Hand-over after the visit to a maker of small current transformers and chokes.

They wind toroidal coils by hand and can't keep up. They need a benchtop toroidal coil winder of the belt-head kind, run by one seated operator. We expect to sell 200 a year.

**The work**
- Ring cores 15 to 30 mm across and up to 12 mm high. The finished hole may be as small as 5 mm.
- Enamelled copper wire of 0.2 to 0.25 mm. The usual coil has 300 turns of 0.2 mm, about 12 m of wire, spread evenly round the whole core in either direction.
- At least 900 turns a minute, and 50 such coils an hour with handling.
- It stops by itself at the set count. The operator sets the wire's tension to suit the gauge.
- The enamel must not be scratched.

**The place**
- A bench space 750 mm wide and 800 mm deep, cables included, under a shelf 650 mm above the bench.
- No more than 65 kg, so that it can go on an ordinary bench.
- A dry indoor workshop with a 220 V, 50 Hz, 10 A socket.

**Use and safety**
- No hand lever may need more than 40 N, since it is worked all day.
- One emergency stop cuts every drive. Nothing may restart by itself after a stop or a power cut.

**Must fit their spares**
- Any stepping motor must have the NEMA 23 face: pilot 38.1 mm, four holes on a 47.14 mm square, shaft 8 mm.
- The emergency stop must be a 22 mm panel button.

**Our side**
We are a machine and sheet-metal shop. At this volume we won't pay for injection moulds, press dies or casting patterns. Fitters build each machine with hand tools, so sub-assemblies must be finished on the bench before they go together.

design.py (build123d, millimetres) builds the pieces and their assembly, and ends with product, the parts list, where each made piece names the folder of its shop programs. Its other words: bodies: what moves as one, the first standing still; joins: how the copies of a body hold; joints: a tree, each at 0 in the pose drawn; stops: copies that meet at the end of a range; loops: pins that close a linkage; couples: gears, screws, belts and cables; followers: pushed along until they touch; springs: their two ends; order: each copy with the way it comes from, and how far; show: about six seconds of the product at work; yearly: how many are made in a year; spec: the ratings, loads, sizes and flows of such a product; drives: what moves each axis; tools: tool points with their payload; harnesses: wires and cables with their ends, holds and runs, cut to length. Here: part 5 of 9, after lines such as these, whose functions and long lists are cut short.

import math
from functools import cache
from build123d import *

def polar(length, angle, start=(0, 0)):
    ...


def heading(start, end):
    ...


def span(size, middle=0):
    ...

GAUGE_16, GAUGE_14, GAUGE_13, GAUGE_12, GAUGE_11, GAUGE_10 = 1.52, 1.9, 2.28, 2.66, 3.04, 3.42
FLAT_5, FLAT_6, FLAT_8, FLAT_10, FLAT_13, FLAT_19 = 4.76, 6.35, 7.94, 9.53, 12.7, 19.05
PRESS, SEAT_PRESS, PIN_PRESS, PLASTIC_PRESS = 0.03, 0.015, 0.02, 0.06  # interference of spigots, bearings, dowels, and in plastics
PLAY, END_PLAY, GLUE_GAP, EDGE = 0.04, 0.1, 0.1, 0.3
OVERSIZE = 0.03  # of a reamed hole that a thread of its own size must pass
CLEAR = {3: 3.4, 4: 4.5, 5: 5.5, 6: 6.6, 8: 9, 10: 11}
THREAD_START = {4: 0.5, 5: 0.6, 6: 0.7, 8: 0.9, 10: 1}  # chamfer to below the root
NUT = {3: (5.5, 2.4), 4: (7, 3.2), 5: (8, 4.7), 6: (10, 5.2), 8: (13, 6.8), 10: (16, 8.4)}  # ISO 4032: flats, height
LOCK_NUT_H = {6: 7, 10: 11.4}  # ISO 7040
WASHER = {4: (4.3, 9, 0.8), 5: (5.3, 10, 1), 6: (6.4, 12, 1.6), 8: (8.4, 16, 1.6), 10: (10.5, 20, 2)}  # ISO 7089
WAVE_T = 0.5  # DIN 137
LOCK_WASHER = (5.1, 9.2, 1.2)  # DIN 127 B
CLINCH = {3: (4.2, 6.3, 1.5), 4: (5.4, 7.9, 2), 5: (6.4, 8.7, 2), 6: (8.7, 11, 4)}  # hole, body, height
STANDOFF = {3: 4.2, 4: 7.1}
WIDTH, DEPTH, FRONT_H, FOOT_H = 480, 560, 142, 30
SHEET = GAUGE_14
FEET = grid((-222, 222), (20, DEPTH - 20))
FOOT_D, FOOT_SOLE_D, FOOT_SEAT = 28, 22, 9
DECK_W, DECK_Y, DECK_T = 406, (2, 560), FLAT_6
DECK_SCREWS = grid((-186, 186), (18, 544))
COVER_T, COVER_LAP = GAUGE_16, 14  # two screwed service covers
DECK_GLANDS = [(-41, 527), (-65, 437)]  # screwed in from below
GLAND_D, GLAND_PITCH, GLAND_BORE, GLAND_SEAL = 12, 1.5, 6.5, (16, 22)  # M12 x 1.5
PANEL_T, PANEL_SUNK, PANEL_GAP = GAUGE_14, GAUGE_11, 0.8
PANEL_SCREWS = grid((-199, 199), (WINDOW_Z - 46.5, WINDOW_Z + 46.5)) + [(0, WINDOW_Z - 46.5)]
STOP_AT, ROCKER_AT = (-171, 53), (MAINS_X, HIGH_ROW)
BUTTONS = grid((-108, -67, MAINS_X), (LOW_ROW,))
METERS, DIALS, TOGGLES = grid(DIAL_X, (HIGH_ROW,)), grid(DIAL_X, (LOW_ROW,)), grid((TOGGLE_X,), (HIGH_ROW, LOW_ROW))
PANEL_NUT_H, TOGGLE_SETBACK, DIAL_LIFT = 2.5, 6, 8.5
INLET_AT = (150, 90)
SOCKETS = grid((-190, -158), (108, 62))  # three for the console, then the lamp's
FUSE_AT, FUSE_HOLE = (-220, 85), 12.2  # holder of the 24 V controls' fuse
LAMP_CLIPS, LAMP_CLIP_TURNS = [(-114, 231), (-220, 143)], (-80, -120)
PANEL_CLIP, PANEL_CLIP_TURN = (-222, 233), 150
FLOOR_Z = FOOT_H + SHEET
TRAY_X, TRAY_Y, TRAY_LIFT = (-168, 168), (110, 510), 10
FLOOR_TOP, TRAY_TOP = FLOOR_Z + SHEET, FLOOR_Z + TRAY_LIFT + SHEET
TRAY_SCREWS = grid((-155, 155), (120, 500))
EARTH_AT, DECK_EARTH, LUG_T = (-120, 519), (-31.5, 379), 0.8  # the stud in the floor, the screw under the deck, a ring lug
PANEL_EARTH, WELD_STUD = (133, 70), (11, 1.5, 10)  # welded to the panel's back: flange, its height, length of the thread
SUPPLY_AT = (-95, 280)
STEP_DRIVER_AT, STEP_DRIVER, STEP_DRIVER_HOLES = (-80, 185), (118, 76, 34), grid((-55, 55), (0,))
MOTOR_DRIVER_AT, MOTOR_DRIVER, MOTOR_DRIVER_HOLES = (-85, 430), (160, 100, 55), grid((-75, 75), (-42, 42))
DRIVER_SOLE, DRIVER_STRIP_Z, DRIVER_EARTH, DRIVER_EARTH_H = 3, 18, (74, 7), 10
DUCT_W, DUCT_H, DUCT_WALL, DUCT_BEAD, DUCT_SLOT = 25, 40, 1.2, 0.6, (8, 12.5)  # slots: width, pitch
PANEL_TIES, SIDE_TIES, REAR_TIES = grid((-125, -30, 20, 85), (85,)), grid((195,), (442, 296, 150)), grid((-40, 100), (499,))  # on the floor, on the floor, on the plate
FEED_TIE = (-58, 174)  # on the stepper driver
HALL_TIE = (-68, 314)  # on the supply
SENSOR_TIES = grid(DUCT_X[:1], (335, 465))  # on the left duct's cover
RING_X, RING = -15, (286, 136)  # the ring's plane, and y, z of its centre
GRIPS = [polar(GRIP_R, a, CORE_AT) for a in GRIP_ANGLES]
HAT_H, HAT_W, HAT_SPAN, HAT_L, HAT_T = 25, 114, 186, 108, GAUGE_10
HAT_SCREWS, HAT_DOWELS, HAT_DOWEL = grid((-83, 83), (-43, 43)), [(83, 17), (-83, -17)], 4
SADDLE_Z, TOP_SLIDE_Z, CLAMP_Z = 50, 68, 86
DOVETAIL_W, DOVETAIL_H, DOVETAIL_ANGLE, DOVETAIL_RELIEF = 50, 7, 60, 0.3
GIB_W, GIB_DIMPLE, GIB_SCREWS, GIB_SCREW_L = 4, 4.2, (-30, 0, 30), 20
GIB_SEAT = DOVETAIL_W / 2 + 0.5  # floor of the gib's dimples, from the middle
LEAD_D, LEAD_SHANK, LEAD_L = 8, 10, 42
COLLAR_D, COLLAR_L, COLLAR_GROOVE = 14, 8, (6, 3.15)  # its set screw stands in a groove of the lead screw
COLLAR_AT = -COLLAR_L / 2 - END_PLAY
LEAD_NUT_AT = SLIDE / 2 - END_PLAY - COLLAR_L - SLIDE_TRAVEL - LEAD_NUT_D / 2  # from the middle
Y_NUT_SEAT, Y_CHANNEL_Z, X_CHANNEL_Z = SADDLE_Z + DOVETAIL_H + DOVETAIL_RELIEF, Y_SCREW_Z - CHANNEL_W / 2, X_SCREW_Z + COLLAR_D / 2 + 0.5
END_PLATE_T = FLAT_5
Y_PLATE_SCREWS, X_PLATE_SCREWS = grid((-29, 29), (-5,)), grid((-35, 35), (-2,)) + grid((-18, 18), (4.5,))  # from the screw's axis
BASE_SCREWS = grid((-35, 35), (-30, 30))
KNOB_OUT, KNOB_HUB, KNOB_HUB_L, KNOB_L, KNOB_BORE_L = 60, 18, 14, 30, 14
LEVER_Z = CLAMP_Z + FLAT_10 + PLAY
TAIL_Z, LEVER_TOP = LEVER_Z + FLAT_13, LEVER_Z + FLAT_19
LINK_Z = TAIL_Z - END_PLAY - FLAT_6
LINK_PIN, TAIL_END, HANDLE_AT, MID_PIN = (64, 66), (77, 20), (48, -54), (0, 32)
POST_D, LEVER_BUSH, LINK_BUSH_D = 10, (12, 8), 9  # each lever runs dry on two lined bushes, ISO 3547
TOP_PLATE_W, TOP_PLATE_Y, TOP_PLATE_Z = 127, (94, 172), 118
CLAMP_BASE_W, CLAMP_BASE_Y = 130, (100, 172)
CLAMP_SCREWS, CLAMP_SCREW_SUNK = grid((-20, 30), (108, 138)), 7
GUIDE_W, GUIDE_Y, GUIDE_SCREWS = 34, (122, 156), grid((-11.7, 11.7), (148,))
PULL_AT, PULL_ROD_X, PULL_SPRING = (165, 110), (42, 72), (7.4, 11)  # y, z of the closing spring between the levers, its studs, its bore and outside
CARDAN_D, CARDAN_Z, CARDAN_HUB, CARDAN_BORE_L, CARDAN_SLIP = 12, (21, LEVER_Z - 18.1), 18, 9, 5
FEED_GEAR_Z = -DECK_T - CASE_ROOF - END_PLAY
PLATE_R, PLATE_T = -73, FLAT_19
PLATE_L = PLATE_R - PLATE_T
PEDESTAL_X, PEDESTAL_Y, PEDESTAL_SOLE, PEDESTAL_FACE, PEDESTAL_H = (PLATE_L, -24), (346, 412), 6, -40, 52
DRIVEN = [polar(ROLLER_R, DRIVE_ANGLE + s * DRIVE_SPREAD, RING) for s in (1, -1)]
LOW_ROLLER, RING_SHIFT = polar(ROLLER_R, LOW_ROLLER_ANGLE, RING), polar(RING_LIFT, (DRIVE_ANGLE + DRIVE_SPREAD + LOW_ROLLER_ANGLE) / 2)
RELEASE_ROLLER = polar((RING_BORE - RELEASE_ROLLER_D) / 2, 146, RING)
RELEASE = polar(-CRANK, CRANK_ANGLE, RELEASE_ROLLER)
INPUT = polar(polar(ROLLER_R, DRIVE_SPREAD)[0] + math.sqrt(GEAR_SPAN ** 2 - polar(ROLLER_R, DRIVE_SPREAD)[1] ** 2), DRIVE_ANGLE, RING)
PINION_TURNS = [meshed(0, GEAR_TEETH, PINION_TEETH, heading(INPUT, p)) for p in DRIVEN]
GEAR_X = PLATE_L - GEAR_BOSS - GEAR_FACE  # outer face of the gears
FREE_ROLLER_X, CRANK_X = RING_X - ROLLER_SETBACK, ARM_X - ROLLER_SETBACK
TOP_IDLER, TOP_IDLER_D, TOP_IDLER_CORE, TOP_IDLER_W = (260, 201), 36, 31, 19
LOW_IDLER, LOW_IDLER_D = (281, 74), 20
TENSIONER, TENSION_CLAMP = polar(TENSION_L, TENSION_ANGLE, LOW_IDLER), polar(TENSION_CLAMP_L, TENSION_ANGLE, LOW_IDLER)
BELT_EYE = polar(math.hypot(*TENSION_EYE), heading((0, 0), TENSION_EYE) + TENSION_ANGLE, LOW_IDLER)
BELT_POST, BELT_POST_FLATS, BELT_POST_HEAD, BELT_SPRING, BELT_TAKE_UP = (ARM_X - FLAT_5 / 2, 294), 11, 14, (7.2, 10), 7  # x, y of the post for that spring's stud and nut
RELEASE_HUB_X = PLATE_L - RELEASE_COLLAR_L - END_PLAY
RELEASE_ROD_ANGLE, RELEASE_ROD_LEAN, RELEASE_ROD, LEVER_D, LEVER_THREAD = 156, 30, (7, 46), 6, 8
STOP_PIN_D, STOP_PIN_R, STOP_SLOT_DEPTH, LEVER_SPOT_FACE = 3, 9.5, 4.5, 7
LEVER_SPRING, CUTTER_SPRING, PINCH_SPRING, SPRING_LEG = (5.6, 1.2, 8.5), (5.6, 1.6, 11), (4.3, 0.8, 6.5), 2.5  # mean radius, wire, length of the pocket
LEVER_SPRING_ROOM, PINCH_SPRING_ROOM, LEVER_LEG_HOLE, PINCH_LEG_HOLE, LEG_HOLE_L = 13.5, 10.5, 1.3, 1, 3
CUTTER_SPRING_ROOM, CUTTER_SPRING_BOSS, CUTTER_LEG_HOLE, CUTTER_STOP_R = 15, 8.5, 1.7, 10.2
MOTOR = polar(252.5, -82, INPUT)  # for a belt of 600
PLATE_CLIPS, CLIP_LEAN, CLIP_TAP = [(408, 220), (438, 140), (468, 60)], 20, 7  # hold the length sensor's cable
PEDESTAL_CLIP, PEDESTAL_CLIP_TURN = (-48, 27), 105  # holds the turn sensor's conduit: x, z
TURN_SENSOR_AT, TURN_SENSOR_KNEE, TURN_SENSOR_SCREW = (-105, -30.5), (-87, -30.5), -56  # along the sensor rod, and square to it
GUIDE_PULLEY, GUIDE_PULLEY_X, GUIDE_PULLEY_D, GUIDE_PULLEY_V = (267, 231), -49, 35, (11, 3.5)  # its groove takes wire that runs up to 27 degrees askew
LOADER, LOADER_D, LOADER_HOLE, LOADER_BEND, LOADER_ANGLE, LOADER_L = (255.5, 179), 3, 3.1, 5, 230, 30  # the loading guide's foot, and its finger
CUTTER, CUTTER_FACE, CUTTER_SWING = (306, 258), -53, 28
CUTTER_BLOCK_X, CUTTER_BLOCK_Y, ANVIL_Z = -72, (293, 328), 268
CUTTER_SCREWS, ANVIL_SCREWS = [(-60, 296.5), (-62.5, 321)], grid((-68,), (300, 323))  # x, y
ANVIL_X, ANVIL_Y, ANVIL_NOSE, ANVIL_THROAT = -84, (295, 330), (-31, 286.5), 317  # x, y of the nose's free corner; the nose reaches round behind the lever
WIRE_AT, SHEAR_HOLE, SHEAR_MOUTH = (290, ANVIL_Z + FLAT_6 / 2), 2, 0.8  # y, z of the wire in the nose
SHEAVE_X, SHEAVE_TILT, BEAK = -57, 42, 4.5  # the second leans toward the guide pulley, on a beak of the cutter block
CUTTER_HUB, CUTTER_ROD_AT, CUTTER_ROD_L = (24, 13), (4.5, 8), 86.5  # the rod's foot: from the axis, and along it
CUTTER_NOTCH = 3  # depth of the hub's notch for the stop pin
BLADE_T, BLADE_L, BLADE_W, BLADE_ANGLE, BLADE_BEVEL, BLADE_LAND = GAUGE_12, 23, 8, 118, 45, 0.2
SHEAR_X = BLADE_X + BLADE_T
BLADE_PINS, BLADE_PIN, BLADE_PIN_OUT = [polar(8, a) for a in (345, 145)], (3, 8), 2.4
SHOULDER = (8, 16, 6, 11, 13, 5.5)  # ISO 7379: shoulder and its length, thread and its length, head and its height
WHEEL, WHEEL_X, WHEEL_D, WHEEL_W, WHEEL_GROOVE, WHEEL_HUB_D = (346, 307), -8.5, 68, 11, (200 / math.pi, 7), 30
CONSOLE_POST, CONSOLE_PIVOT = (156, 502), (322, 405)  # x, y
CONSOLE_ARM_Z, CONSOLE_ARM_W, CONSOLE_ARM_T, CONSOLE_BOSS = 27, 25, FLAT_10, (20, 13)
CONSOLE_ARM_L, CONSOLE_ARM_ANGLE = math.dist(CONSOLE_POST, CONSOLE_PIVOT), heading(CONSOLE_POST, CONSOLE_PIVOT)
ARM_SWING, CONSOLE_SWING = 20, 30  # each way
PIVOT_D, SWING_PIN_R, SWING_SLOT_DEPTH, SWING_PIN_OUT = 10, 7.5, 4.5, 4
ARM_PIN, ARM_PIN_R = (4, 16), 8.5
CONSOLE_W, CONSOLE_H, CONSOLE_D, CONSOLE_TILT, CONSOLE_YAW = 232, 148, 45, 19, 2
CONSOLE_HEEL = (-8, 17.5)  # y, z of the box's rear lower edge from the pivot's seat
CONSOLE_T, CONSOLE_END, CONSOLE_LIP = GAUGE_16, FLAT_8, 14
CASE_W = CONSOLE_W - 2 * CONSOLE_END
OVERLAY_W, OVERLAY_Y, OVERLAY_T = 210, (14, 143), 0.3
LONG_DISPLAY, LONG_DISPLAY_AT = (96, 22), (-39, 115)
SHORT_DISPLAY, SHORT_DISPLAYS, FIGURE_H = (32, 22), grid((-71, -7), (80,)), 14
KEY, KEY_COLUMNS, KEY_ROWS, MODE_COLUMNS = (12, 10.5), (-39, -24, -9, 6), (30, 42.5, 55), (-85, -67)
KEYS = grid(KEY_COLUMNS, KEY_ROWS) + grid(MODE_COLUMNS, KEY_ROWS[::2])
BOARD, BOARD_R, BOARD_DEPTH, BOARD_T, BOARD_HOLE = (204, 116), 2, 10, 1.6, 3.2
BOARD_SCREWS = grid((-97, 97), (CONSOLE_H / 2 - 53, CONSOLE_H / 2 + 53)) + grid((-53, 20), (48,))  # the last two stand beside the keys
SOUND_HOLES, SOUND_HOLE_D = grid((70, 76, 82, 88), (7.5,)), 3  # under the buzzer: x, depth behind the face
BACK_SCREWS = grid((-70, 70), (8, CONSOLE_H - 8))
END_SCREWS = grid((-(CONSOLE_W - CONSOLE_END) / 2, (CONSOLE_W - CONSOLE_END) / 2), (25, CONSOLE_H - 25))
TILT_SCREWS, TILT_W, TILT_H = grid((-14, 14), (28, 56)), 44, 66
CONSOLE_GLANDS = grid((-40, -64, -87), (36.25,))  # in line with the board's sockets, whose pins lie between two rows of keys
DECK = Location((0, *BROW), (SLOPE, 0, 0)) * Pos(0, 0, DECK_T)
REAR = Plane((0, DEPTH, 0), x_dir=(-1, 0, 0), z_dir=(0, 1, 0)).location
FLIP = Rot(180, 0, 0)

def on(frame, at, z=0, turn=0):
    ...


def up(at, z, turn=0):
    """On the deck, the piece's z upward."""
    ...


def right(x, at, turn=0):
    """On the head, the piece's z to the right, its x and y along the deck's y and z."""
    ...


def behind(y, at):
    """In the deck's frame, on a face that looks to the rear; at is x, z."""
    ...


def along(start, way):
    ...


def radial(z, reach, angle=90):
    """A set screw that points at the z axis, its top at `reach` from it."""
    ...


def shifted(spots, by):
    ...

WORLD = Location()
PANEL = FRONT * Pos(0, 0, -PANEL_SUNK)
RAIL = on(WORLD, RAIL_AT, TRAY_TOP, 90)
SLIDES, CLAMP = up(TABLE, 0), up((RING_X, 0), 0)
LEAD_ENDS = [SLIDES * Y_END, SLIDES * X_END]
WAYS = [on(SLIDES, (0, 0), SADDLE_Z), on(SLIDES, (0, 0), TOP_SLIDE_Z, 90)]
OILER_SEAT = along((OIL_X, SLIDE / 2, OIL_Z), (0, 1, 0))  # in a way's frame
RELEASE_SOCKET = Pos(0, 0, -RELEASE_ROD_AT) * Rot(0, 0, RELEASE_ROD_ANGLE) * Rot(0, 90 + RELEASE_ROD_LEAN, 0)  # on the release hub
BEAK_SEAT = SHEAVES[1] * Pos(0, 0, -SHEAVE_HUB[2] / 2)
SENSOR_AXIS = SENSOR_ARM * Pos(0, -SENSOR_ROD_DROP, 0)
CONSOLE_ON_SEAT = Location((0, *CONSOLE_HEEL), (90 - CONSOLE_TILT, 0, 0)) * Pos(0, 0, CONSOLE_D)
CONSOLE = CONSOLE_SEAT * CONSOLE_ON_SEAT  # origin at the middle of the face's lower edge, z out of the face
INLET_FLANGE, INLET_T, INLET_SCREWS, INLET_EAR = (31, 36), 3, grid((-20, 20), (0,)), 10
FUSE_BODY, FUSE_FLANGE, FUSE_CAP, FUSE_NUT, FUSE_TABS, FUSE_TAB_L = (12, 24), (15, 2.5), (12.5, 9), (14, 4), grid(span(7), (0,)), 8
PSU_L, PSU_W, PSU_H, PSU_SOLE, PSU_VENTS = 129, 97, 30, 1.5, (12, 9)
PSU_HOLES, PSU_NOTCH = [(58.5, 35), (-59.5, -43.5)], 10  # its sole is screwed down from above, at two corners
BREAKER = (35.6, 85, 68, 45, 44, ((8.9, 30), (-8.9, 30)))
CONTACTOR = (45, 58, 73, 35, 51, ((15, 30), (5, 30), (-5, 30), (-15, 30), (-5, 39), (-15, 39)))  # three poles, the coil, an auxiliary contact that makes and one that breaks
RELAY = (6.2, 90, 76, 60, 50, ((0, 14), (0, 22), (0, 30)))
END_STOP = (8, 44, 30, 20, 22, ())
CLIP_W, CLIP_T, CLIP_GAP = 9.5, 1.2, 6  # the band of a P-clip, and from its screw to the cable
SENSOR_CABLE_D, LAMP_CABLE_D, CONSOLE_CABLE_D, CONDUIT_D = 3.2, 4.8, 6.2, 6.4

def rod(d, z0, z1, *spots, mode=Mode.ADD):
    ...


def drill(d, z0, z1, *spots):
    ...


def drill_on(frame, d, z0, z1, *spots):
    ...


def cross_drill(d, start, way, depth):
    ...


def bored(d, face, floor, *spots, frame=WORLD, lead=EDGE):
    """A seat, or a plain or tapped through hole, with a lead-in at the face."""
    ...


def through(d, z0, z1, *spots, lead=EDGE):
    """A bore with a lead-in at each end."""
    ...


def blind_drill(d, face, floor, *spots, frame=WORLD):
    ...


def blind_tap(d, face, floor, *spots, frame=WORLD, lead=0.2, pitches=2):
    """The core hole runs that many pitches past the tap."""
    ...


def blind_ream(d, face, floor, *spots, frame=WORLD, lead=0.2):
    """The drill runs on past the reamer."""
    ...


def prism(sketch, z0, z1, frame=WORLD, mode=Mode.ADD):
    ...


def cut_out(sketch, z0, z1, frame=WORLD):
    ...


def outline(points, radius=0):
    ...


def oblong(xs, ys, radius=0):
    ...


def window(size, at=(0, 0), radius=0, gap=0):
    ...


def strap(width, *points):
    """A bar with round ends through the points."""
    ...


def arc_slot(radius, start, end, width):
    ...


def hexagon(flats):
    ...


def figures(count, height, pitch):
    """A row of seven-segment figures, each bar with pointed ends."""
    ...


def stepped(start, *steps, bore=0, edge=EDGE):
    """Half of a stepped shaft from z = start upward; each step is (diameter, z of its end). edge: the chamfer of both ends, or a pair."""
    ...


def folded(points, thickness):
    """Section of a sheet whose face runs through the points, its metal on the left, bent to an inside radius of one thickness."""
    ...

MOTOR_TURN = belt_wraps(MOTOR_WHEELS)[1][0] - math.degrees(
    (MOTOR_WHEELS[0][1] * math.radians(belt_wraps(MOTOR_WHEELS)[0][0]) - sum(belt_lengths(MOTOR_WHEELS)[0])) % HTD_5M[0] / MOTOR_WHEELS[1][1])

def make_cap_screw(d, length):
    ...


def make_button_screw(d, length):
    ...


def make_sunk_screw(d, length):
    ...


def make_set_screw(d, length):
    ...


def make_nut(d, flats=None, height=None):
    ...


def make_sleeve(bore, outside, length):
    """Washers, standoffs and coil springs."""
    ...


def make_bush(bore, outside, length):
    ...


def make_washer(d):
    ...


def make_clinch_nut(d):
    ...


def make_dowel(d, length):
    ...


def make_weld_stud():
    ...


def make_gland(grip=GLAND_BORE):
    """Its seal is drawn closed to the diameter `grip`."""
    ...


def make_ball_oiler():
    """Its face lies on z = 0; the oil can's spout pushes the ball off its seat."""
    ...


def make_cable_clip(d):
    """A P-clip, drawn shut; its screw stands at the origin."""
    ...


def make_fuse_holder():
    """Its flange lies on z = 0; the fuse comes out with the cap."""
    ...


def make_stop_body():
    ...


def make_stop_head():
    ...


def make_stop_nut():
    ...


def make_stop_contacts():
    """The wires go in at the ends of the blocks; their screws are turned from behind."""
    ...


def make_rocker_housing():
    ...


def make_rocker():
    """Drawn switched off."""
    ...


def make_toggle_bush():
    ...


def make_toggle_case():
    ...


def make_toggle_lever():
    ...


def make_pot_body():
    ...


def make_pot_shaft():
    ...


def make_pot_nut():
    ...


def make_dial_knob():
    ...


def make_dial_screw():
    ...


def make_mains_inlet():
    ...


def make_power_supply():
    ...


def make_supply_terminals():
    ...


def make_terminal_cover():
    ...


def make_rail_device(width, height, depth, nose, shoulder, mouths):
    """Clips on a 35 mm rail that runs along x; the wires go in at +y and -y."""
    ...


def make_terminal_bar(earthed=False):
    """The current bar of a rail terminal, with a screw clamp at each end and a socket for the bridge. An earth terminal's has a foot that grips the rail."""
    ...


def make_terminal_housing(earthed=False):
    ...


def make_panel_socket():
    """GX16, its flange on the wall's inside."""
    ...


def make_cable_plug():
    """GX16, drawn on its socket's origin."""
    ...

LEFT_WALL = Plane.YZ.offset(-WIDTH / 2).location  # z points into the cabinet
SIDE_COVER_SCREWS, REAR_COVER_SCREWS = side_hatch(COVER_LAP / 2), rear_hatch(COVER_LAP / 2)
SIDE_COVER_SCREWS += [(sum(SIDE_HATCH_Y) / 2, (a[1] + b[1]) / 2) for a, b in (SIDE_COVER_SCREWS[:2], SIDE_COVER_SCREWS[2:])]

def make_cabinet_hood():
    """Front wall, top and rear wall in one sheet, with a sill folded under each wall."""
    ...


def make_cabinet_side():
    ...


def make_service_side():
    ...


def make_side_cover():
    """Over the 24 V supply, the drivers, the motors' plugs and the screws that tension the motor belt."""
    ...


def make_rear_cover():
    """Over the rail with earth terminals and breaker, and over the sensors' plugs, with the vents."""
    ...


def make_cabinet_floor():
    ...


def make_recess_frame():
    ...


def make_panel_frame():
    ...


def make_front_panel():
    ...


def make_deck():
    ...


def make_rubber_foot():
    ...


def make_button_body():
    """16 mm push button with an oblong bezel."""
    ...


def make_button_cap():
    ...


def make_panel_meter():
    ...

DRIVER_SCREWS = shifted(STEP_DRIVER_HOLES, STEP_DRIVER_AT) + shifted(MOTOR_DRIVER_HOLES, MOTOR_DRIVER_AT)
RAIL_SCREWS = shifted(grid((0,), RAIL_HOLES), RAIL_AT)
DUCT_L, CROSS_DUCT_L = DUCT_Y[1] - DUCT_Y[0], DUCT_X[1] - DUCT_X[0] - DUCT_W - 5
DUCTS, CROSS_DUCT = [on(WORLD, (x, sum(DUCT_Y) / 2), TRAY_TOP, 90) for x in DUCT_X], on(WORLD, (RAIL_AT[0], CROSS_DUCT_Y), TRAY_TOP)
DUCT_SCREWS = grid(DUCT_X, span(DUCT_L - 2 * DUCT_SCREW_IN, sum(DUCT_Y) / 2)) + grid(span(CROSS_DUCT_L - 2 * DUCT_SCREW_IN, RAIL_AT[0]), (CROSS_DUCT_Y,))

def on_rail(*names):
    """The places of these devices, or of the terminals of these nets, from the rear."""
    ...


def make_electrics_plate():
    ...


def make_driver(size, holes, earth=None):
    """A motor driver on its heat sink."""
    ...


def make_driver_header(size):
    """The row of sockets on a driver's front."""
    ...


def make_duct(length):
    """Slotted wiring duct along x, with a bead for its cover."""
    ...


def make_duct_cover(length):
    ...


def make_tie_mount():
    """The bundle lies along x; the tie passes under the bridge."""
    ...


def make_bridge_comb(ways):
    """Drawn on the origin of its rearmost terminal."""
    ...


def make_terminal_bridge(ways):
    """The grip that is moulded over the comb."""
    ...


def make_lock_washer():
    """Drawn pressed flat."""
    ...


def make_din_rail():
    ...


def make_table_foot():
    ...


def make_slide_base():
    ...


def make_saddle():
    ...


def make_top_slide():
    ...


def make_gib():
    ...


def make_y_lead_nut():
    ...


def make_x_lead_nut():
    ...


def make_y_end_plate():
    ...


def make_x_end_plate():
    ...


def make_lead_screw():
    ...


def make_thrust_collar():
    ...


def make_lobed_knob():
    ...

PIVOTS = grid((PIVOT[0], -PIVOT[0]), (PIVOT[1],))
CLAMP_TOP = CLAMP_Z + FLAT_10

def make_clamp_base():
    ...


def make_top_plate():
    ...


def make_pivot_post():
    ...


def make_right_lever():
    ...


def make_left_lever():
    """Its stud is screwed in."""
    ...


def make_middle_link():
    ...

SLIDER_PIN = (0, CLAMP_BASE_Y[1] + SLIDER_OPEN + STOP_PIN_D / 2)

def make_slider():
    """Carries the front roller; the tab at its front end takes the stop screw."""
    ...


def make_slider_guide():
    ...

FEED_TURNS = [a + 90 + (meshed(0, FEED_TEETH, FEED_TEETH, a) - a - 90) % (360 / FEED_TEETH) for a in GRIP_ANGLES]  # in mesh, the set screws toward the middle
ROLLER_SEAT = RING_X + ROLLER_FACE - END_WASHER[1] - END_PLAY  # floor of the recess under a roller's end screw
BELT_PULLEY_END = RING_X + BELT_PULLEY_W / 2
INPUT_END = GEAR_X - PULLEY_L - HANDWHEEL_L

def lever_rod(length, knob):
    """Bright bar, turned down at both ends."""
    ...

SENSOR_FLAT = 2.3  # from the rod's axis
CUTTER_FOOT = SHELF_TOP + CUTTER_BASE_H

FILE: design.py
@cache
def make_cutter_block():
    face, (radius, _, coils) = on(Plane.YZ.location, CUTTER, CUTTER_FACE), CUTTER_SPRING
    (front, rear), tilt = CUTTER_BLOCK_Y, math.radians(SHEAVE_TILT)
    tip = polar(-BEAK, SHEAVE_TILT, tuple(BEAK_SEAT.position)[1:])
    brow, throat = polar((ANVIL_Z - tip[1]) / math.sin(tilt), SHEAVE_TILT, tip), polar((front - tip[0]) / math.sin(tilt), SHEAVE_TILT - 90, tip)
    with BuildSketch() as side:
        add(outline([(front, CUTTER_FOOT), (rear, CUTTER_FOOT), (rear, ANVIL_Z), brow, tip, throat]))
        fillet(side.vertices().sort_by_distance((*throat, 0))[1:], 0.5)
        fillet(side.vertices().sort_by_distance((*throat, 0))[0], 5)
    with BuildPart() as body:
        prism(side.sketch, CUTTER_BLOCK_X, CUTTER_FACE, Plane.YZ.location)
        blind_tap(3, 0, -7, frame=BEAK_SEAT)
        drill_on(face, CUTTER_SPRING_ROOM, -coils, 0)
        with Locations(face):
            rod(CUTTER_SPRING_BOSS, -coils, 0)
        drill_on(face, SHOULDER[2], CUTTER_BLOCK_X - CUTTER_FACE, 0)
        blind_drill(CUTTER_LEG_HOLE, -coils, -coils - LEG_HOLE_L, (radius, 0), frame=face)
        blind_ream(STOP_PIN_D - PRESS, 0, -6, (0, -CUTTER_STOP_R), frame=face)
        blind_tap(4, CUTTER_FOOT, CUTTER_FOOT + 9.2, *CUTTER_SCREWS)
        blind_tap(3, ANVIL_Z, ANVIL_Z - 6.5, *ANVIL_SCREWS)
    return body.part


@cache
def make_anvil():
    """The wire runs from roller to roller through the middle of the hole in its nose, and touches nothing. It is sheared where it leaves that hole, so the supply's end stays threaded."""
    (front, rear), (nose_x, nose_y), cheek = ANVIL_Y, ANVIL_NOSE, CUTTER_FACE - 0.5
    with BuildPart() as anvil:
        extrude(outline([(ANVIL_X, front), (cheek, front), (cheek, ANVIL_THROAT), (SHEAR_X, ANVIL_THROAT), (SHEAR_X, nose_y), ANVIL_NOSE, (nose_x, rear), (ANVIL_X, rear)]), FLAT_6)
        fillet(anvil.edges().filter_by(Axis.Z).sort_by(Axis.Y)[2:], 2.1)
        bored(SHEAR_HOLE, nose_x, SHEAR_X, (WIRE_AT[0], WIRE_AT[1] - ANVIL_Z), frame=Plane.YZ.location, lead=SHEAR_MOUTH)
        drill(CLEAR[3], 0, FLAT_6, *ANVIL_SCREWS)
    return anvil.part


@cache
def make_cutter_blade():
    """Its flat side runs on the anvil's nose."""
    edge, rim = (BLADE_W / 2, BLADE_T - BLADE_LAND), CUTTER_HUB[0] / 2
    with BuildPart() as blade:
        rod(2 * rim, 0, BLADE_T)
        prism(Rot(0, 0, BLADE_ANGLE) * oblong((0, BLADE_L), span(BLADE_W), 0.5), 0, BLADE_T)
        cut_out(outline([edge, polar(BLADE_W, 270, edge), polar(BLADE_W, 180 + BLADE_BEVEL, edge)]), rim, BLADE_L, Rot(0, 0, BLADE_ANGLE) * Plane.YZ.location)
        drill(SHOULDER[0], 0, BLADE_T)
        drill(BLADE_PIN[0] + 0.2, 0, BLADE_T, *BLADE_PINS)
    return blade.part


@cache
def make_cutter_hub():
    """Drives the blade by two dowels. The ends of the notch in its rim meet the stop pin."""
    (d, length), ends = CUTTER_HUB, (270 - CUTTER_SWING, 270)
    with BuildPart() as hub:
        revolve(stepped(0, (d, length), edge=0.2), Axis.Z)
        through(SHOULDER[0], 0, length, lead=0.2)
        cross_drill(LEVER_D + OVERSIZE, (0, 0, CUTTER_ROD_AT[1]), (0, 1, 0), d)
        blind_ream(BLADE_PIN[0] - PIN_PRESS, length, length - BLADE_PIN[1] + BLADE_PIN_OUT - 0.4, *BLADE_PINS)
        blind_drill(CUTTER_LEG_HOLE, 0, LEG_HOLE_L, (-CUTTER_SPRING[0], 0))
        cut_out(arc_slot(CUTTER_STOP_R, *ends, STOP_PIN_D + PLAY), 0, CUTTER_NOTCH)
        cut_out(outline([polar(r, a) for r, a in zip((CUTTER_STOP_R, d, d, CUTTER_STOP_R), sorted(ends * 2))]), 0, CUTTER_NOTCH)
        for angle in ends:
            cut_out(strap(STOP_PIN_D + PLAY, polar(CUTTER_STOP_R, angle), polar(d, angle)), 0, CUTTER_NOTCH)
    return hub.part


@cache
def make_cutter_lever():
    """Its foot is plain, so that no thread lies where it is bent most."""
    return lever_rod(CUTTER_ROD_L, 25)


@cache
def make_shoulder_screw():
    d, length, thread, thread_l, head, head_h = SHOULDER
    with BuildPart() as screw:
        revolve(stepped(-thread_l, (thread, 0), (d - PLAY, length), (head, length + head_h), edge=0.6), Axis.Z)
        cut_out(hexagon(4), length + 2.2, length + head_h)
    return screw.part


# ================================================================ console
PIVOT_STUD = CONSOLE_ARM_T + WAVE_T + WASHER[10][2] + LOCK_NUT_H[10] + 1
CASE_BACK = CONSOLE_T - CONSOLE_D
BOARD_AT = (0, CONSOLE_H / 2)
CASE_PLAN = [(CONSOLE_H - CONSOLE_LIP, CASE_BACK), (CONSOLE_H, CASE_BACK), (CONSOLE_H, 0), (0, 0), (0, CASE_BACK), (CONSOLE_LIP, CASE_BACK)]
TILT_KNEE = polar((CONSOLE_BOSS[1] - CONSOLE_HEEL[1]) / math.cos(math.radians(CONSOLE_TILT)), 90 - CONSOLE_TILT, CONSOLE_HEEL)
TILT_PLAN = [polar(TILT_H, 90 - CONSOLE_TILT, CONSOLE_HEEL), TILT_KNEE, (16, TILT_KNEE[1])]


def console_windows():
    return [window(LONG_DISPLAY, LONG_DISPLAY_AT, gap=0.3), *[window(SHORT_DISPLAY, at, gap=0.3) for at in SHORT_DISPLAYS],
            *[window(KEY, at, 0.8, 0.2) for at in KEYS]]


@cache
def make_console_post():
    with BuildPart() as post:
        revolve(stepped(0, (CONSOLE_ARM_W, CONSOLE_ARM_Z), (PIVOT_D, CONSOLE_ARM_Z + PIVOT_STUD), edge=(0.5, THREAD_START[PIVOT_D])), Axis.Z)
        blind_tap(8, 0, 16)
        blind_ream(ARM_PIN[0] - PIN_PRESS, CONSOLE_ARM_Z, CONSOLE_ARM_Z - ARM_PIN[1] + SWING_PIN_OUT - 0.5, (ARM_PIN_R, 0), lead=0)
    return post.part

@cache
def make_console_arm():
    with BuildPart() as arm:
        extrude(strap(CONSOLE_ARM_W, (0, 0), (CONSOLE_ARM_L, 0)), CONSOLE_ARM_T)
        through(PIVOT_D + OVERSIZE, 0, CONSOLE_ARM_T, (0, 0), (CONSOLE_ARM_L, 0), lead=0.2)
        cross_drill(6, (CONSOLE_ARM_L, 0, CONSOLE_ARM_T / 2 - 0.5), (1, 0, 0), CONSOLE_ARM_W)
        cut_out(arc_slot(ARM_PIN_R, -ARM_SWING, ARM_SWING, ARM_PIN[0] + PLAY), 0, SWING_SLOT_DEPTH)
        cut_out(arc_slot(SWING_PIN_R, 180 - CONSOLE_SWING, 180 + CONSOLE_SWING, STOP_PIN_D + PLAY), CONSOLE_ARM_T - SWING_SLOT_DEPTH, CONSOLE_ARM_T, Pos(CONSOLE_ARM_L, 0))
    return arm.part


@cache
def make_console_pivot():
    with BuildPart() as pivot:
        revolve(stepped(-PIVOT_STUD, (PIVOT_D, 0), CONSOLE_BOSS, edge=(THREAD_START[PIVOT_D], 0.5)), Axis.Z)
        blind_ream(STOP_PIN_D - PIN_PRESS, 0, 6.5, (-SWING_PIN_R, 0), lead=0)
    return pivot.part


@cache
def make_console_bracket():
    with BuildPart() as bracket:
        prism(folded(TILT_PLAN, GAUGE_11), *span(TILT_W), Plane.YZ.location)
        drill_on(CONSOLE_ON_SEAT, CLEAR[4], -CONSOLE_D - GAUGE_11 - 1, 1 - CONSOLE_D, *TILT_SCREWS)
    return bracket.part


@cache
def make_console_case():
    """Face, top and bottom in one sheet, with a lip at each rear edge."""
    with BuildPart() as case:
        prism(folded(CASE_PLAN, CONSOLE_T), *span(CASE_W), Plane.YZ.location)
        cut_out(Sketch() + console_windows(), -CONSOLE_T, 0)
        drill(STANDOFF[3], -CONSOLE_T, 0, *BOARD_SCREWS)
        drill(CLINCH[3][0], CASE_BACK, CASE_BACK + CONSOLE_T, *BACK_SCREWS)
        for x, depth in SOUND_HOLES:
            cross_drill(SOUND_HOLE_D, (x, 0, -depth), (0, 1, 0), CONSOLE_T)
    return case.part


@cache
def make_console_end():
    """Drawn as the right one; its spigot lies inside the case."""
    with BuildPart() as end:
        prism(oblong(span(CONSOLE_H + 1), (CASE_BACK, 0.5), 3), 0, CONSOLE_END, Plane.YZ.location)
        chamfer(end.edges().group_by(Axis.X)[-1], 0.8)
        prism(oblong(span(CONSOLE_H - 2 * CONSOLE_T - 0.4), (CASE_BACK + CONSOLE_T + 0.2, -CONSOLE_T - 0.2), 2), -3, 0, Plane.YZ.location)
        blind_tap(3, CASE_BACK, CASE_BACK + 8, *[(CONSOLE_END / 2, y - CONSOLE_H / 2) for x, y in END_SCREWS if x > 0])
    return end.part


@cache
def make_console_back():
    with BuildPart() as back:
        extrude(oblong(span(CONSOLE_W - 1), (1, CONSOLE_H - 1), 2), CONSOLE_T)
        drill(CLEAR[3], 0, CONSOLE_T, *BACK_SCREWS, *END_SCREWS)
        drill(CLINCH[4][0], 0, CONSOLE_T, *TILT_SCREWS)
        drill(GLAND_D + 0.2, 0, CONSOLE_T, *CONSOLE_GLANDS)
    return back.part


@cache
def make_console_overlay():
    with BuildPart() as overlay:
        extrude(oblong(span(OVERLAY_W), OVERLAY_Y, 3), OVERLAY_T)
        cut_out(Sketch() + console_windows(), 0, OVERLAY_T)
    return overlay.part


@cache
def make_console_board():
    with BuildPart() as board:
        extrude(window(BOARD, BOARD_AT, BOARD_R), BOARD_T)
        drill(BOARD_HOLE, 0, BOARD_T, *BOARD_SCREWS)
    return board.part


@cache
def make_display(size, digits):
    """Seven-segment display on its socket."""
    height = BOARD_DEPTH - 0.5
    with BuildPart() as display:
        extrude(window(size), height)
        cut_out(figures(digits, FIGURE_H, (size[0] - 2) / digits), height - 0.3, height)
    return display.part


@cache
def make_key_switch():
    with BuildPart() as key:
        extrude(window((10, 10)), 6)
        prism(window(KEY, radius=0.8), 6, BOARD_DEPTH + 1.3)
        chamfer(key.edges().group_by(Axis.Z)[-1], 0.4)
    return key.part


# ================================================================ places of repeated pieces
SIDES = (1, -1)  # right, left
IDLERS = [right(x, at) for x, at in ((RING_X, TOP_IDLER), (FREE_ROLLER_X, LOW_ROLLER), (RING_X, LOW_IDLER), (FREE_ROLLER_X, RELEASE_ROLLER), (RING_X, TENSIONER),
                                     (GUIDE_PULLEY_X, GUIDE_PULLEY), (WHEEL_X, WHEEL))]
ROLLER_AXES = [right(0, at, turn) for at, turn in zip(DRIVEN, PINION_TURNS)]
INPUT_AXIS, MOTOR_AXIS = right(0, INPUT), right(0, MOTOR, MOTOR_TURN)
SHAFT_ENDS = [axis * end for axis, (left, far) in zip([*ROLLER_AXES, INPUT_AXIS], [(GEAR_X, ROLLER_SEAT)] * 2 + [(INPUT_END, BELT_PULLEY_END)])
              for end in (Pos(0, 0, left) * FLIP, Pos(0, 0, far))]
CARDAN_HUBS = [place for at, turn in zip(GRIPS, FEED_TURNS) for place in (up(at, CARDAN_Z[0], turn), up(at, CARDAN_Z[1], turn + 180) * FLIP)]
FEED_GEARS = [up(at, FEED_GEAR_Z, turn) for at, turn in zip(GRIPS, FEED_TURNS)]
LINK_PINS = [LINK_PIN, (-LINK_PIN[0], LINK_PIN[1]), MID_PIN]
HANDLE_ARMS = [on(CLAMP, (s * TAIL_END[0], TAIL_END[1]), TAIL_Z - FLAT_8, 90 + s * (heading(TAIL_END, HANDLE_AT) - 90)) for s in SIDES]
SIZE_SCREW = CLAMP * along((0, CLAMP_BASE_Y[0], LEVER_Z - 4.5), (0, -1, 0))  # its tip
PULL_AXIS = CLAMP * on(Plane.YZ.location, PULL_AT)
BELT_AXIS = DECK * along((*BELT_POST, BELT_EYE[1]), (0, -1, 0))  # of the belt spring, from its post forward
LOADER_SCREW = right(PLATE_R - PLATE_T / 2, LOADER) * radial(0, LOADER_D / 2 + 4, 180)
COVER_SCREWS = [*[on(LEFT_WALL, at) * FLIP for at in SIDE_COVER_SCREWS], *[on(REAR, at) for at in REAR_COVER_SCREWS]]
RELEASE_LEVER = right(RELEASE_HUB_X, RELEASE) * RELEASE_SOCKET
CUTTER_LEVER = right(CUTTER_FACE, CUTTER) * along((0, *CUTTER_ROD_AT), (0, 1, 0))
TURN_SENSOR = on(SENSOR_AXIS, TURN_SENSOR_AT, -SENSOR_FLAT)
CONSOLE_REAR = CONSOLE * Pos(0, 0, -CONSOLE_D)
CONSOLE_STUDS = [up(CONSOLE_POST, CONSOLE_ARM_Z + CONSOLE_ARM_T, CONSOLE_ARM_ANGLE + 180), up(CONSOLE_PIVOT, CONSOLE_ARM_Z, CONSOLE_ARM_ANGLE) * FLIP]
CONSOLE_LOCK = up(CONSOLE_PIVOT, CONSOLE_ARM_Z + CONSOLE_ARM_T / 2, CONSOLE_ARM_ANGLE) * along((PIVOT_D / 2, 0, -0.5), (1, 0, 0))  # its tip
UNDER_PANEL = PANEL * Pos(0, 0, -PANEL_T)
LINK_SEAT = LINK_Z - END_PLAY
STUD_LUGS = [on(WORLD, EARTH_AT, FLOOR_TOP + k * (LUG_T + LOCK_WASHER[2] + NUT[5][1]), turn) for k, turn in enumerate((180, 0))]  # under each ring lug; its wire leaves along x
STUD_LUGS.append(on(UNDER_PANEL, PANEL_EARTH, -WELD_STUD[1], 270) * FLIP)
SCREW_LUGS = [on(on(WORLD, MOTOR_DRIVER_AT, TRAY_TOP), DRIVER_EARTH, DRIVER_EARTH_H, 90), up(DECK_EARTH, -DECK_T) * FLIP]
TIES = [*[on(WORLD, at, FLOOR_TOP) for at in PANEL_TIES], *[on(WORLD, at, FLOOR_TOP, 90) for at in SIDE_TIES], *[on(WORLD, at, TRAY_TOP) for at in REAR_TIES],
        on(WORLD, FEED_TIE, TRAY_TOP + STEP_DRIVER[2], 45), on(WORLD, HALL_TIE, TRAY_TOP + PSU_H, 135),
        *[on(WORLD, at, TRAY_TOP + DUCT_H + DUCT_WALL, 90) for at in SENSOR_TIES]]
PE_TERMINALS, TERMINALS = on_rail("PE"), on_rail("L1", "N1", "+24V", "0V", "TURN", "LENGTH")
MAINS_BRIDGES, CONTROL_BRIDGES = [[on_rail(net)[0] for net in nets] for nets in (("L1", "N1"), ("+24V", "0V"))]
SENSOR_CLIPS = [right(PLATE_L, at, CLIP_LEAN) * FLIP for at in PLATE_CLIPS]
SENSOR_GLANDS = [up(at, -DECK_T) * FLIP for at in DECK_GLANDS]
CONDUIT_CLIP = DECK * behind(PEDESTAL_Y[1], PEDESTAL_CLIP) * Rot(0, 0, PEDESTAL_CLIP_TURN)
REAR_CLIPS = [on(REAR, at, 0, turn) for at, turn in zip(LAMP_CLIPS, LAMP_CLIP_TURNS)]
CORNER_CLIP = on(REAR, PANEL_CLIP, 0, PANEL_CLIP_TURN)


def lift(z):
    return Pos(0, 0, z)


if __name__ == "__main__":
    assembly = Compound(children=[
        WORLD * make_cabinet_hood(),  # Cabinet hood-1
        Plane.YZ.offset(WIDTH / 2 - SHEET).location * make_cabinet_side(),  # Cabinet side-1
        LEFT_WALL * make_service_side(),  # Service side-1
        LEFT_WALL * make_side_cover(),  # Side cover-1
        REAR * make_rear_cover(),  # Rear cover-1
        *[place * lift(-SHEET) * FLIP * make_clinch_nut(4) for place in COVER_SCREWS],  # Cover clinch nut
        *[place * lift(COVER_T) * make_button_screw(4, 8) for place in COVER_SCREWS],  # Cover screw
        lift(FLOOR_Z) * make_cabinet_floor(),  # Cabinet floor-1
        UNDER_PANEL * make_recess_frame(),  # Recess frame-1
        UNDER_PANEL * lift(-SHEET) * make_panel_frame(),  # Panel frame-1
        *[on(UNDER_PANEL, at, -SHEET) * FLIP * make_clinch_nut(3) for at in PANEL_SCREWS],  # Panel clinch nut
        *[up(at, -DECK_T - SHEET) * FLIP * make_clinch_nut(5) for at in DECK_SCREWS],  # Deck clinch nut
        *[on(WORLD, at, FLOOR_Z) * make_clinch_nut(6) for at in FEET],  # Foot clinch nut
        *[on(WORLD, at, FOOT_H) * make_rubber_foot() for at in FEET],  # Rubber foot
        *[on(WORLD, at, FOOT_H - FOOT_SEAT) * FLIP * make_cap_screw(6, 16) for at in FEET],  # Foot screw
        DECK * make_deck(),  # Deck-1
        *[up(at, 0) * make_sunk_screw(5, 12) for at in DECK_SCREWS],  # Deck screw
        *[place * make_gland(SENSOR_CABLE_D) for place in SENSOR_GLANDS],  # Deck gland

        PANEL * make_front_panel(),  # Front panel-1
        *[on(PANEL, at) * make_button_screw(3, 8) for at in PANEL_SCREWS],  # Panel screw
        on(PANEL, STOP_AT) * make_stop_body(),  # Emergency stop body-1
        on(PANEL, STOP_AT) * make_stop_head(),  # Emergency stop head-1
        on(PANEL, STOP_AT) * make_stop_nut(),  # Emergency stop nut-1
        on(PANEL, STOP_AT) * make_stop_contacts(),  # Emergency stop contacts-1
        on(PANEL, ROCKER_AT) * make_rocker_housing(),  # Mains switch housing-1
        on(PANEL, ROCKER_AT) * make_rocker(),  # Mains switch rocker-1
        *[on(PANEL, at) * make_button_body() for at in BUTTONS],  # Push button body
        *[on(PANEL, at) * make_button_cap() for at in BUTTONS],  # Push button cap
        *[on(UNDER_PANEL, at) * FLIP * make_nut(16, 19, 4) for at in BUTTONS],  # Push button nut
        *[on(PANEL, at) * make_panel_meter() for at in METERS],  # Speed display
        *[on(UNDER_PANEL, at, -TOGGLE_SETBACK) * make_toggle_bush() for at in TOGGLES],  # Toggle switch bush
        *[on(UNDER_PANEL, at, -TOGGLE_SETBACK) * make_toggle_case() for at in TOGGLES],  # Toggle switch case
        *[on(UNDER_PANEL, at, -TOGGLE_SETBACK) * make_toggle_lever() for at in TOGGLES],  # Toggle switch lever
        *[on(PANEL, at, z) * make_nut(12, 14, PANEL_NUT_H) for z in (-PANEL_T - PANEL_NUT_H, 0) for at in TOGGLES],  # Toggle nut
        *[on(UNDER_PANEL, at, 0, 90) * make_pot_body() for at in DIALS],  # Potentiometer body
        *[on(UNDER_PANEL, at, 0, 90) * make_pot_shaft() for at in DIALS],  # Potentiometer shaft
        *[on(UNDER_PANEL, at, 0, 90) * make_pot_nut() for at in DIALS],  # Potentiometer nut
        *[on(PANEL, at) * make_washer(8) for at in DIALS],  # Potentiometer washer
        *[on(UNDER_PANEL, at, DIAL_LIFT) * make_dial_knob() for at in DIALS],  # Speed knob
        *[on(UNDER_PANEL, at, DIAL_LIFT) * make_dial_screw() for at in DIALS],  # Speed knob screw

        *[on(WORLD, at, FLOOR_Z) * make_sleeve(4, STANDOFF[4], TRAY_LIFT) for at in TRAY_SCREWS],  # Floor standoff
        on(WORLD, EARTH_AT, FLOOR_Z) * make_dowel(5, 16),  # Earth stud-1
        STUD_LUGS[2] * make_weld_stud(),  # Panel earth stud-1
        *[lug * lift(LUG_T + LOCK_WASHER[2]) * make_nut(5) for lug in STUD_LUGS],  # Earth nut
        *[lug * lift(LUG_T) * make_lock_washer() for lug in SCREW_LUGS + STUD_LUGS],  # Earth lock washer
        *[lug * lift(LUG_T + LOCK_WASHER[2]) * make_cap_screw(5, 8) for lug in SCREW_LUGS],  # Earth screw
        lift(TRAY_TOP) * make_electrics_plate(),  # Electrics plate-1
        *[on(WORLD, at, TRAY_TOP) * make_button_screw(4, 8) for at in TRAY_SCREWS],  # Electrics plate screw
        *[on(WORLD, at, TRAY_TOP - SHEET) * FLIP * make_clinch_nut(4) for at in DRIVER_SCREWS + RAIL_SCREWS + DUCT_SCREWS],  # Plate clinch nut
        on(WORLD, SUPPLY_AT, TRAY_TOP) * make_power_supply(),  # Power supply-1
        on(WORLD, SUPPLY_AT, TRAY_TOP) * make_supply_terminals(),  # Power supply terminals-1
        on(WORLD, SUPPLY_AT, TRAY_TOP) * make_terminal_cover(),  # Terminal cover-1
        *[on(WORLD, at, TRAY_TOP - SHEET) * FLIP * make_clinch_nut(3) for at in shifted(PSU_HOLES, SUPPLY_AT)],  # Supply clinch nut
        *[on(WORLD, at, TRAY_TOP + PSU_SOLE) * make_button_screw(3, 8) for at in shifted(PSU_HOLES, SUPPLY_AT)],  # Supply screw
        on(WORLD, STEP_DRIVER_AT, TRAY_TOP) * make_driver(STEP_DRIVER, STEP_DRIVER_HOLES),  # Stepper driver-1
        on(WORLD, STEP_DRIVER_AT, TRAY_TOP) * make_driver_header(STEP_DRIVER),  # Stepper driver terminals-1
        on(WORLD, MOTOR_DRIVER_AT, TRAY_TOP) * make_driver(MOTOR_DRIVER, MOTOR_DRIVER_HOLES, DRIVER_EARTH),  # Brushless driver-1
        on(WORLD, MOTOR_DRIVER_AT, TRAY_TOP) * make_driver_header(MOTOR_DRIVER),  # Brushless driver terminals-1
        *[on(WORLD, at, TRAY_TOP + DRIVER_SOLE) * make_button_screw(4, 8) for at in DRIVER_SCREWS],  # Driver screw
        RAIL * make_din_rail(),  # DIN rail-1
        *[on(WORLD, at, TRAY_TOP + 1) * make_button_screw(4, 8) for at in RAIL_SCREWS],  # Rail screw
        *[place * make_rail_device(*END_STOP) for place in on_rail("stop")],  # Rail end stop
        on_rail("breaker")[0] * make_rail_device(*BREAKER),  # Circuit breaker-1
        on_rail("contactor")[0] * make_rail_device(*CONTACTOR),  # Contactor-1
        on_rail("relay")[0] * make_rail_device(*RELAY),  # Relay-1
        *[place * make_terminal_housing(earthed=True) for place in PE_TERMINALS],  # Earth terminal
        *[place * make_terminal_bar(earthed=True) for place in PE_TERMINALS],  # Earth terminal bar
        *[place * make_terminal_housing() for place in TERMINALS],  # Rail terminal
        *[place * make_terminal_bar() for place in TERMINALS],  # Rail terminal bar
        *[place * make_terminal_bridge(2) for place in MAINS_BRIDGES],  # Mains bridge
        *[place * make_bridge_comb(2) for place in MAINS_BRIDGES],  # Mains bridge comb
        *[place * make_terminal_bridge(3) for place in CONTROL_BRIDGES],  # Control bridge
        *[place * make_bridge_comb(3) for place in CONTROL_BRIDGES],  # Control bridge comb
        *[place * make_duct(DUCT_L) for place in DUCTS],  # Wiring duct
        *[place * make_duct_cover(DUCT_L) for place in DUCTS],  # Duct cover
        CROSS_DUCT * make_duct(CROSS_DUCT_L),  # Cross duct-1
        CROSS_DUCT * make_duct_cover(CROSS_DUCT_L),  # Cross duct cover-1
        *[on(WORLD, at, TRAY_TOP + DUCT_WALL) * make_button_screw(4, 8) for at in DUCT_SCREWS],  # Duct screw
        *[place * make_tie_mount() for place in TIES],  # Tie mount
        on(REAR, INLET_AT) * make_mains_inlet(),  # Mains inlet-1
        *[on(REAR, at, INLET_T) * make_sunk_screw(3, 8) for at in shifted(INLET_SCREWS, INLET_AT)],  # Inlet screw
        *[on(REAR, at, -SHEET) * FLIP * make_nut(3) for at in shifted(INLET_SCREWS, INLET_AT)],  # Inlet nut
        on(REAR, FUSE_AT) * make_fuse_holder(),  # Fuse holder-1
        on(REAR, FUSE_AT, -SHEET) * FLIP * make_nut(FUSE_BODY[0], *FUSE_NUT),  # Fuse holder nut-1
        on(REAR, SOCKETS[0], -SHEET) * make_panel_socket(),  # Panel socket-1
        on(REAR, SOCKETS[1], -SHEET) * make_panel_socket(),  # Drive socket-1
        on(REAR, SOCKETS[2], -SHEET) * make_panel_socket(),  # Sensor socket-1
        on(REAR, SOCKETS[3], -SHEET) * make_panel_socket(),  # Lamp socket-1
        *[on(REAR, at) * make_nut(16, 18, 2) for at in SOCKETS],  # Rear socket nut
        on(REAR, SOCKETS[0], -SHEET) * make_cable_plug(),  # Panel plug-1
        on(REAR, SOCKETS[1], -SHEET) * make_cable_plug(),  # Drive plug-1
        on(REAR, SOCKETS[2], -SHEET) * make_cable_plug(),  # Sensor plug-1
        on(REAR, SOCKETS[3], -SHEET) * make_cable_plug(),  # Lamp plug-1
        *[place * make_cable_clip(SENSOR_CABLE_D) for place in SENSOR_CLIPS],  # Head cable clip
        CONDUIT_CLIP * make_cable_clip(CONDUIT_D),  # Conduit clip-1
        *[place * make_cable_clip(LAMP_CABLE_D) for place in REAR_CLIPS],  # Rear cable clip
        CORNER_CLIP * make_cable_clip(CONSOLE_CABLE_D),  # Panel cable clip-1
        *[place * lift(2 * CLIP_T) * make_button_screw(4, 8) for place in (*SENSOR_CLIPS, CONDUIT_CLIP, *REAR_CLIPS, CORNER_CLIP)],  # Clip screw
        *[place * lift(-SHEET) * FLIP * make_clinch_nut(4) for place in (*REAR_CLIPS, CORNER_CLIP)],  # Clip clinch nut

        SLIDES * make_table_foot(),  # Table foot-1
        *[on(SLIDES, at, HAT_T) * make_washer(6) for at in HAT_SCREWS],  # Table washer
        *[on(SLIDES, at, HAT_T + WASHER[6][2]) * make_cap_screw(6, 12) for at in HAT_SCREWS],  # Table screw
        *[on(SLIDES, at, -6) * make_dowel(HAT_DOWEL, 10) for at in HAT_DOWELS],  # Table dowel
        SLIDES * make_slide_base(),  # Slide base-1
        *[on(SLIDES, at, HAT_H - HAT_T) * FLIP * make_cap_screw(6, 12) for at in BASE_SCREWS],  # Slide base screw
        SLIDES * make_saddle(),  # Saddle-1
        SLIDES * make_top_slide(),  # Top slide-1
        *[way * make_gib() for way in WAYS],  # Gib
        *[way * OILER_SEAT * make_ball_oiler() for way in WAYS],  # Way oiler
        *[way * along((GIB_SEAT + GIB_SCREW_L, y, DOVETAIL_H / 2 + DOVETAIL_RELIEF), (1, 0, 0)) * make_set_screw(4, GIB_SCREW_L) for way in WAYS for y in GIB_SCREWS],  # Gib screw
        on(SLIDES, (0, -LEAD_NUT_AT), Y_NUT_SEAT, 90) * FLIP * make_y_lead_nut(),  # Y lead nut-1
        on(SLIDES, (LEAD_NUT_AT, 0), TOP_SLIDE_Z) * make_x_lead_nut(),  # X lead nut-1
        LEAD_ENDS[0] * make_y_end_plate(),  # Y end plate-1
        LEAD_ENDS[1] * make_x_end_plate(),  # X end plate-1
        *[on(LEAD_ENDS[0], at, END_PLATE_T) * make_cap_screw(5, 12) for at in Y_PLATE_SCREWS],  # Y plate screw
        *[on(LEAD_ENDS[1], at, END_PLATE_T) * make_cap_screw(4, 12) for at in X_PLATE_SCREWS],  # X plate screw
        *[end * make_lead_screw() for end in LEAD_ENDS],  # Lead screw
        *[end * lift(-COLLAR_L - END_PLAY) * make_thrust_collar() for end in LEAD_ENDS],  # Thrust collar
        *[end * radial(COLLAR_AT, COLLAR_GROOVE[0] / 2 + 4) * make_set_screw(3, 4) for end in LEAD_ENDS],  # Collar set screw
        *[end * lift(KNOB_OUT) * make_lobed_knob() for end in LEAD_ENDS],  # Lobed knob

        *[end * radial(KNOB_OUT + KNOB_HUB_L / 2, LEAD_D / 2 + 5.5) * make_set_screw(4, 6) for end in LEAD_ENDS],  # Knob set screw

        CLAMP * lift(CLAMP_Z) * make_clamp_base(),  # Clamp base-1
        *[on(CLAMP, at, CLAMP_Z - 5) * FLIP * make_cap_screw(5, 12) for at in CLAMP_SCREWS],  # Clamp base screw
        *[on(CLAMP, at, CLAMP_TOP) * make_pivot_post() for at in PIVOTS],  # Pivot post
        CLAMP * lift(CLAMP_TOP) * make_slider_guide(),  # Slider guide-1
        CLAMP * lift(TOP_PLATE_Z) * make_top_plate(),  # Top plate-1
        *[on(CLAMP, at, CLAMP_Z + CLAMP_SCREW_SUNK) * FLIP * make_cap_screw(5, 30) for at in PIVOTS + GUIDE_SCREWS],  # Top plate screw
        CLAMP * lift(LEVER_Z) * make_right_lever(),  # Right lever-1
        CLAMP * lift(LEVER_Z) * make_left_lever(),  # Left lever-1
        *[on(CLAMP, at, z) * make_bush(POST_D, *LEVER_BUSH) for at in PIVOTS for z in (LEVER_Z, LEVER_TOP - LEVER_BUSH[1])],  # Lever bush
        CLAMP * lift(LEVER_Z) * make_slider(),  # Slider-1
        on(CLAMP, SLIDER_PIN, LEVER_Z - 4) * make_dowel(STOP_PIN_D, 10),  # Slider stop pin-1
        SIZE_SCREW * lift(25) * make_cap_screw(4, 25),  # Clamp stop screw-1
        CLAMP * lift(TAIL_Z) * make_middle_link(),  # Middle link-1
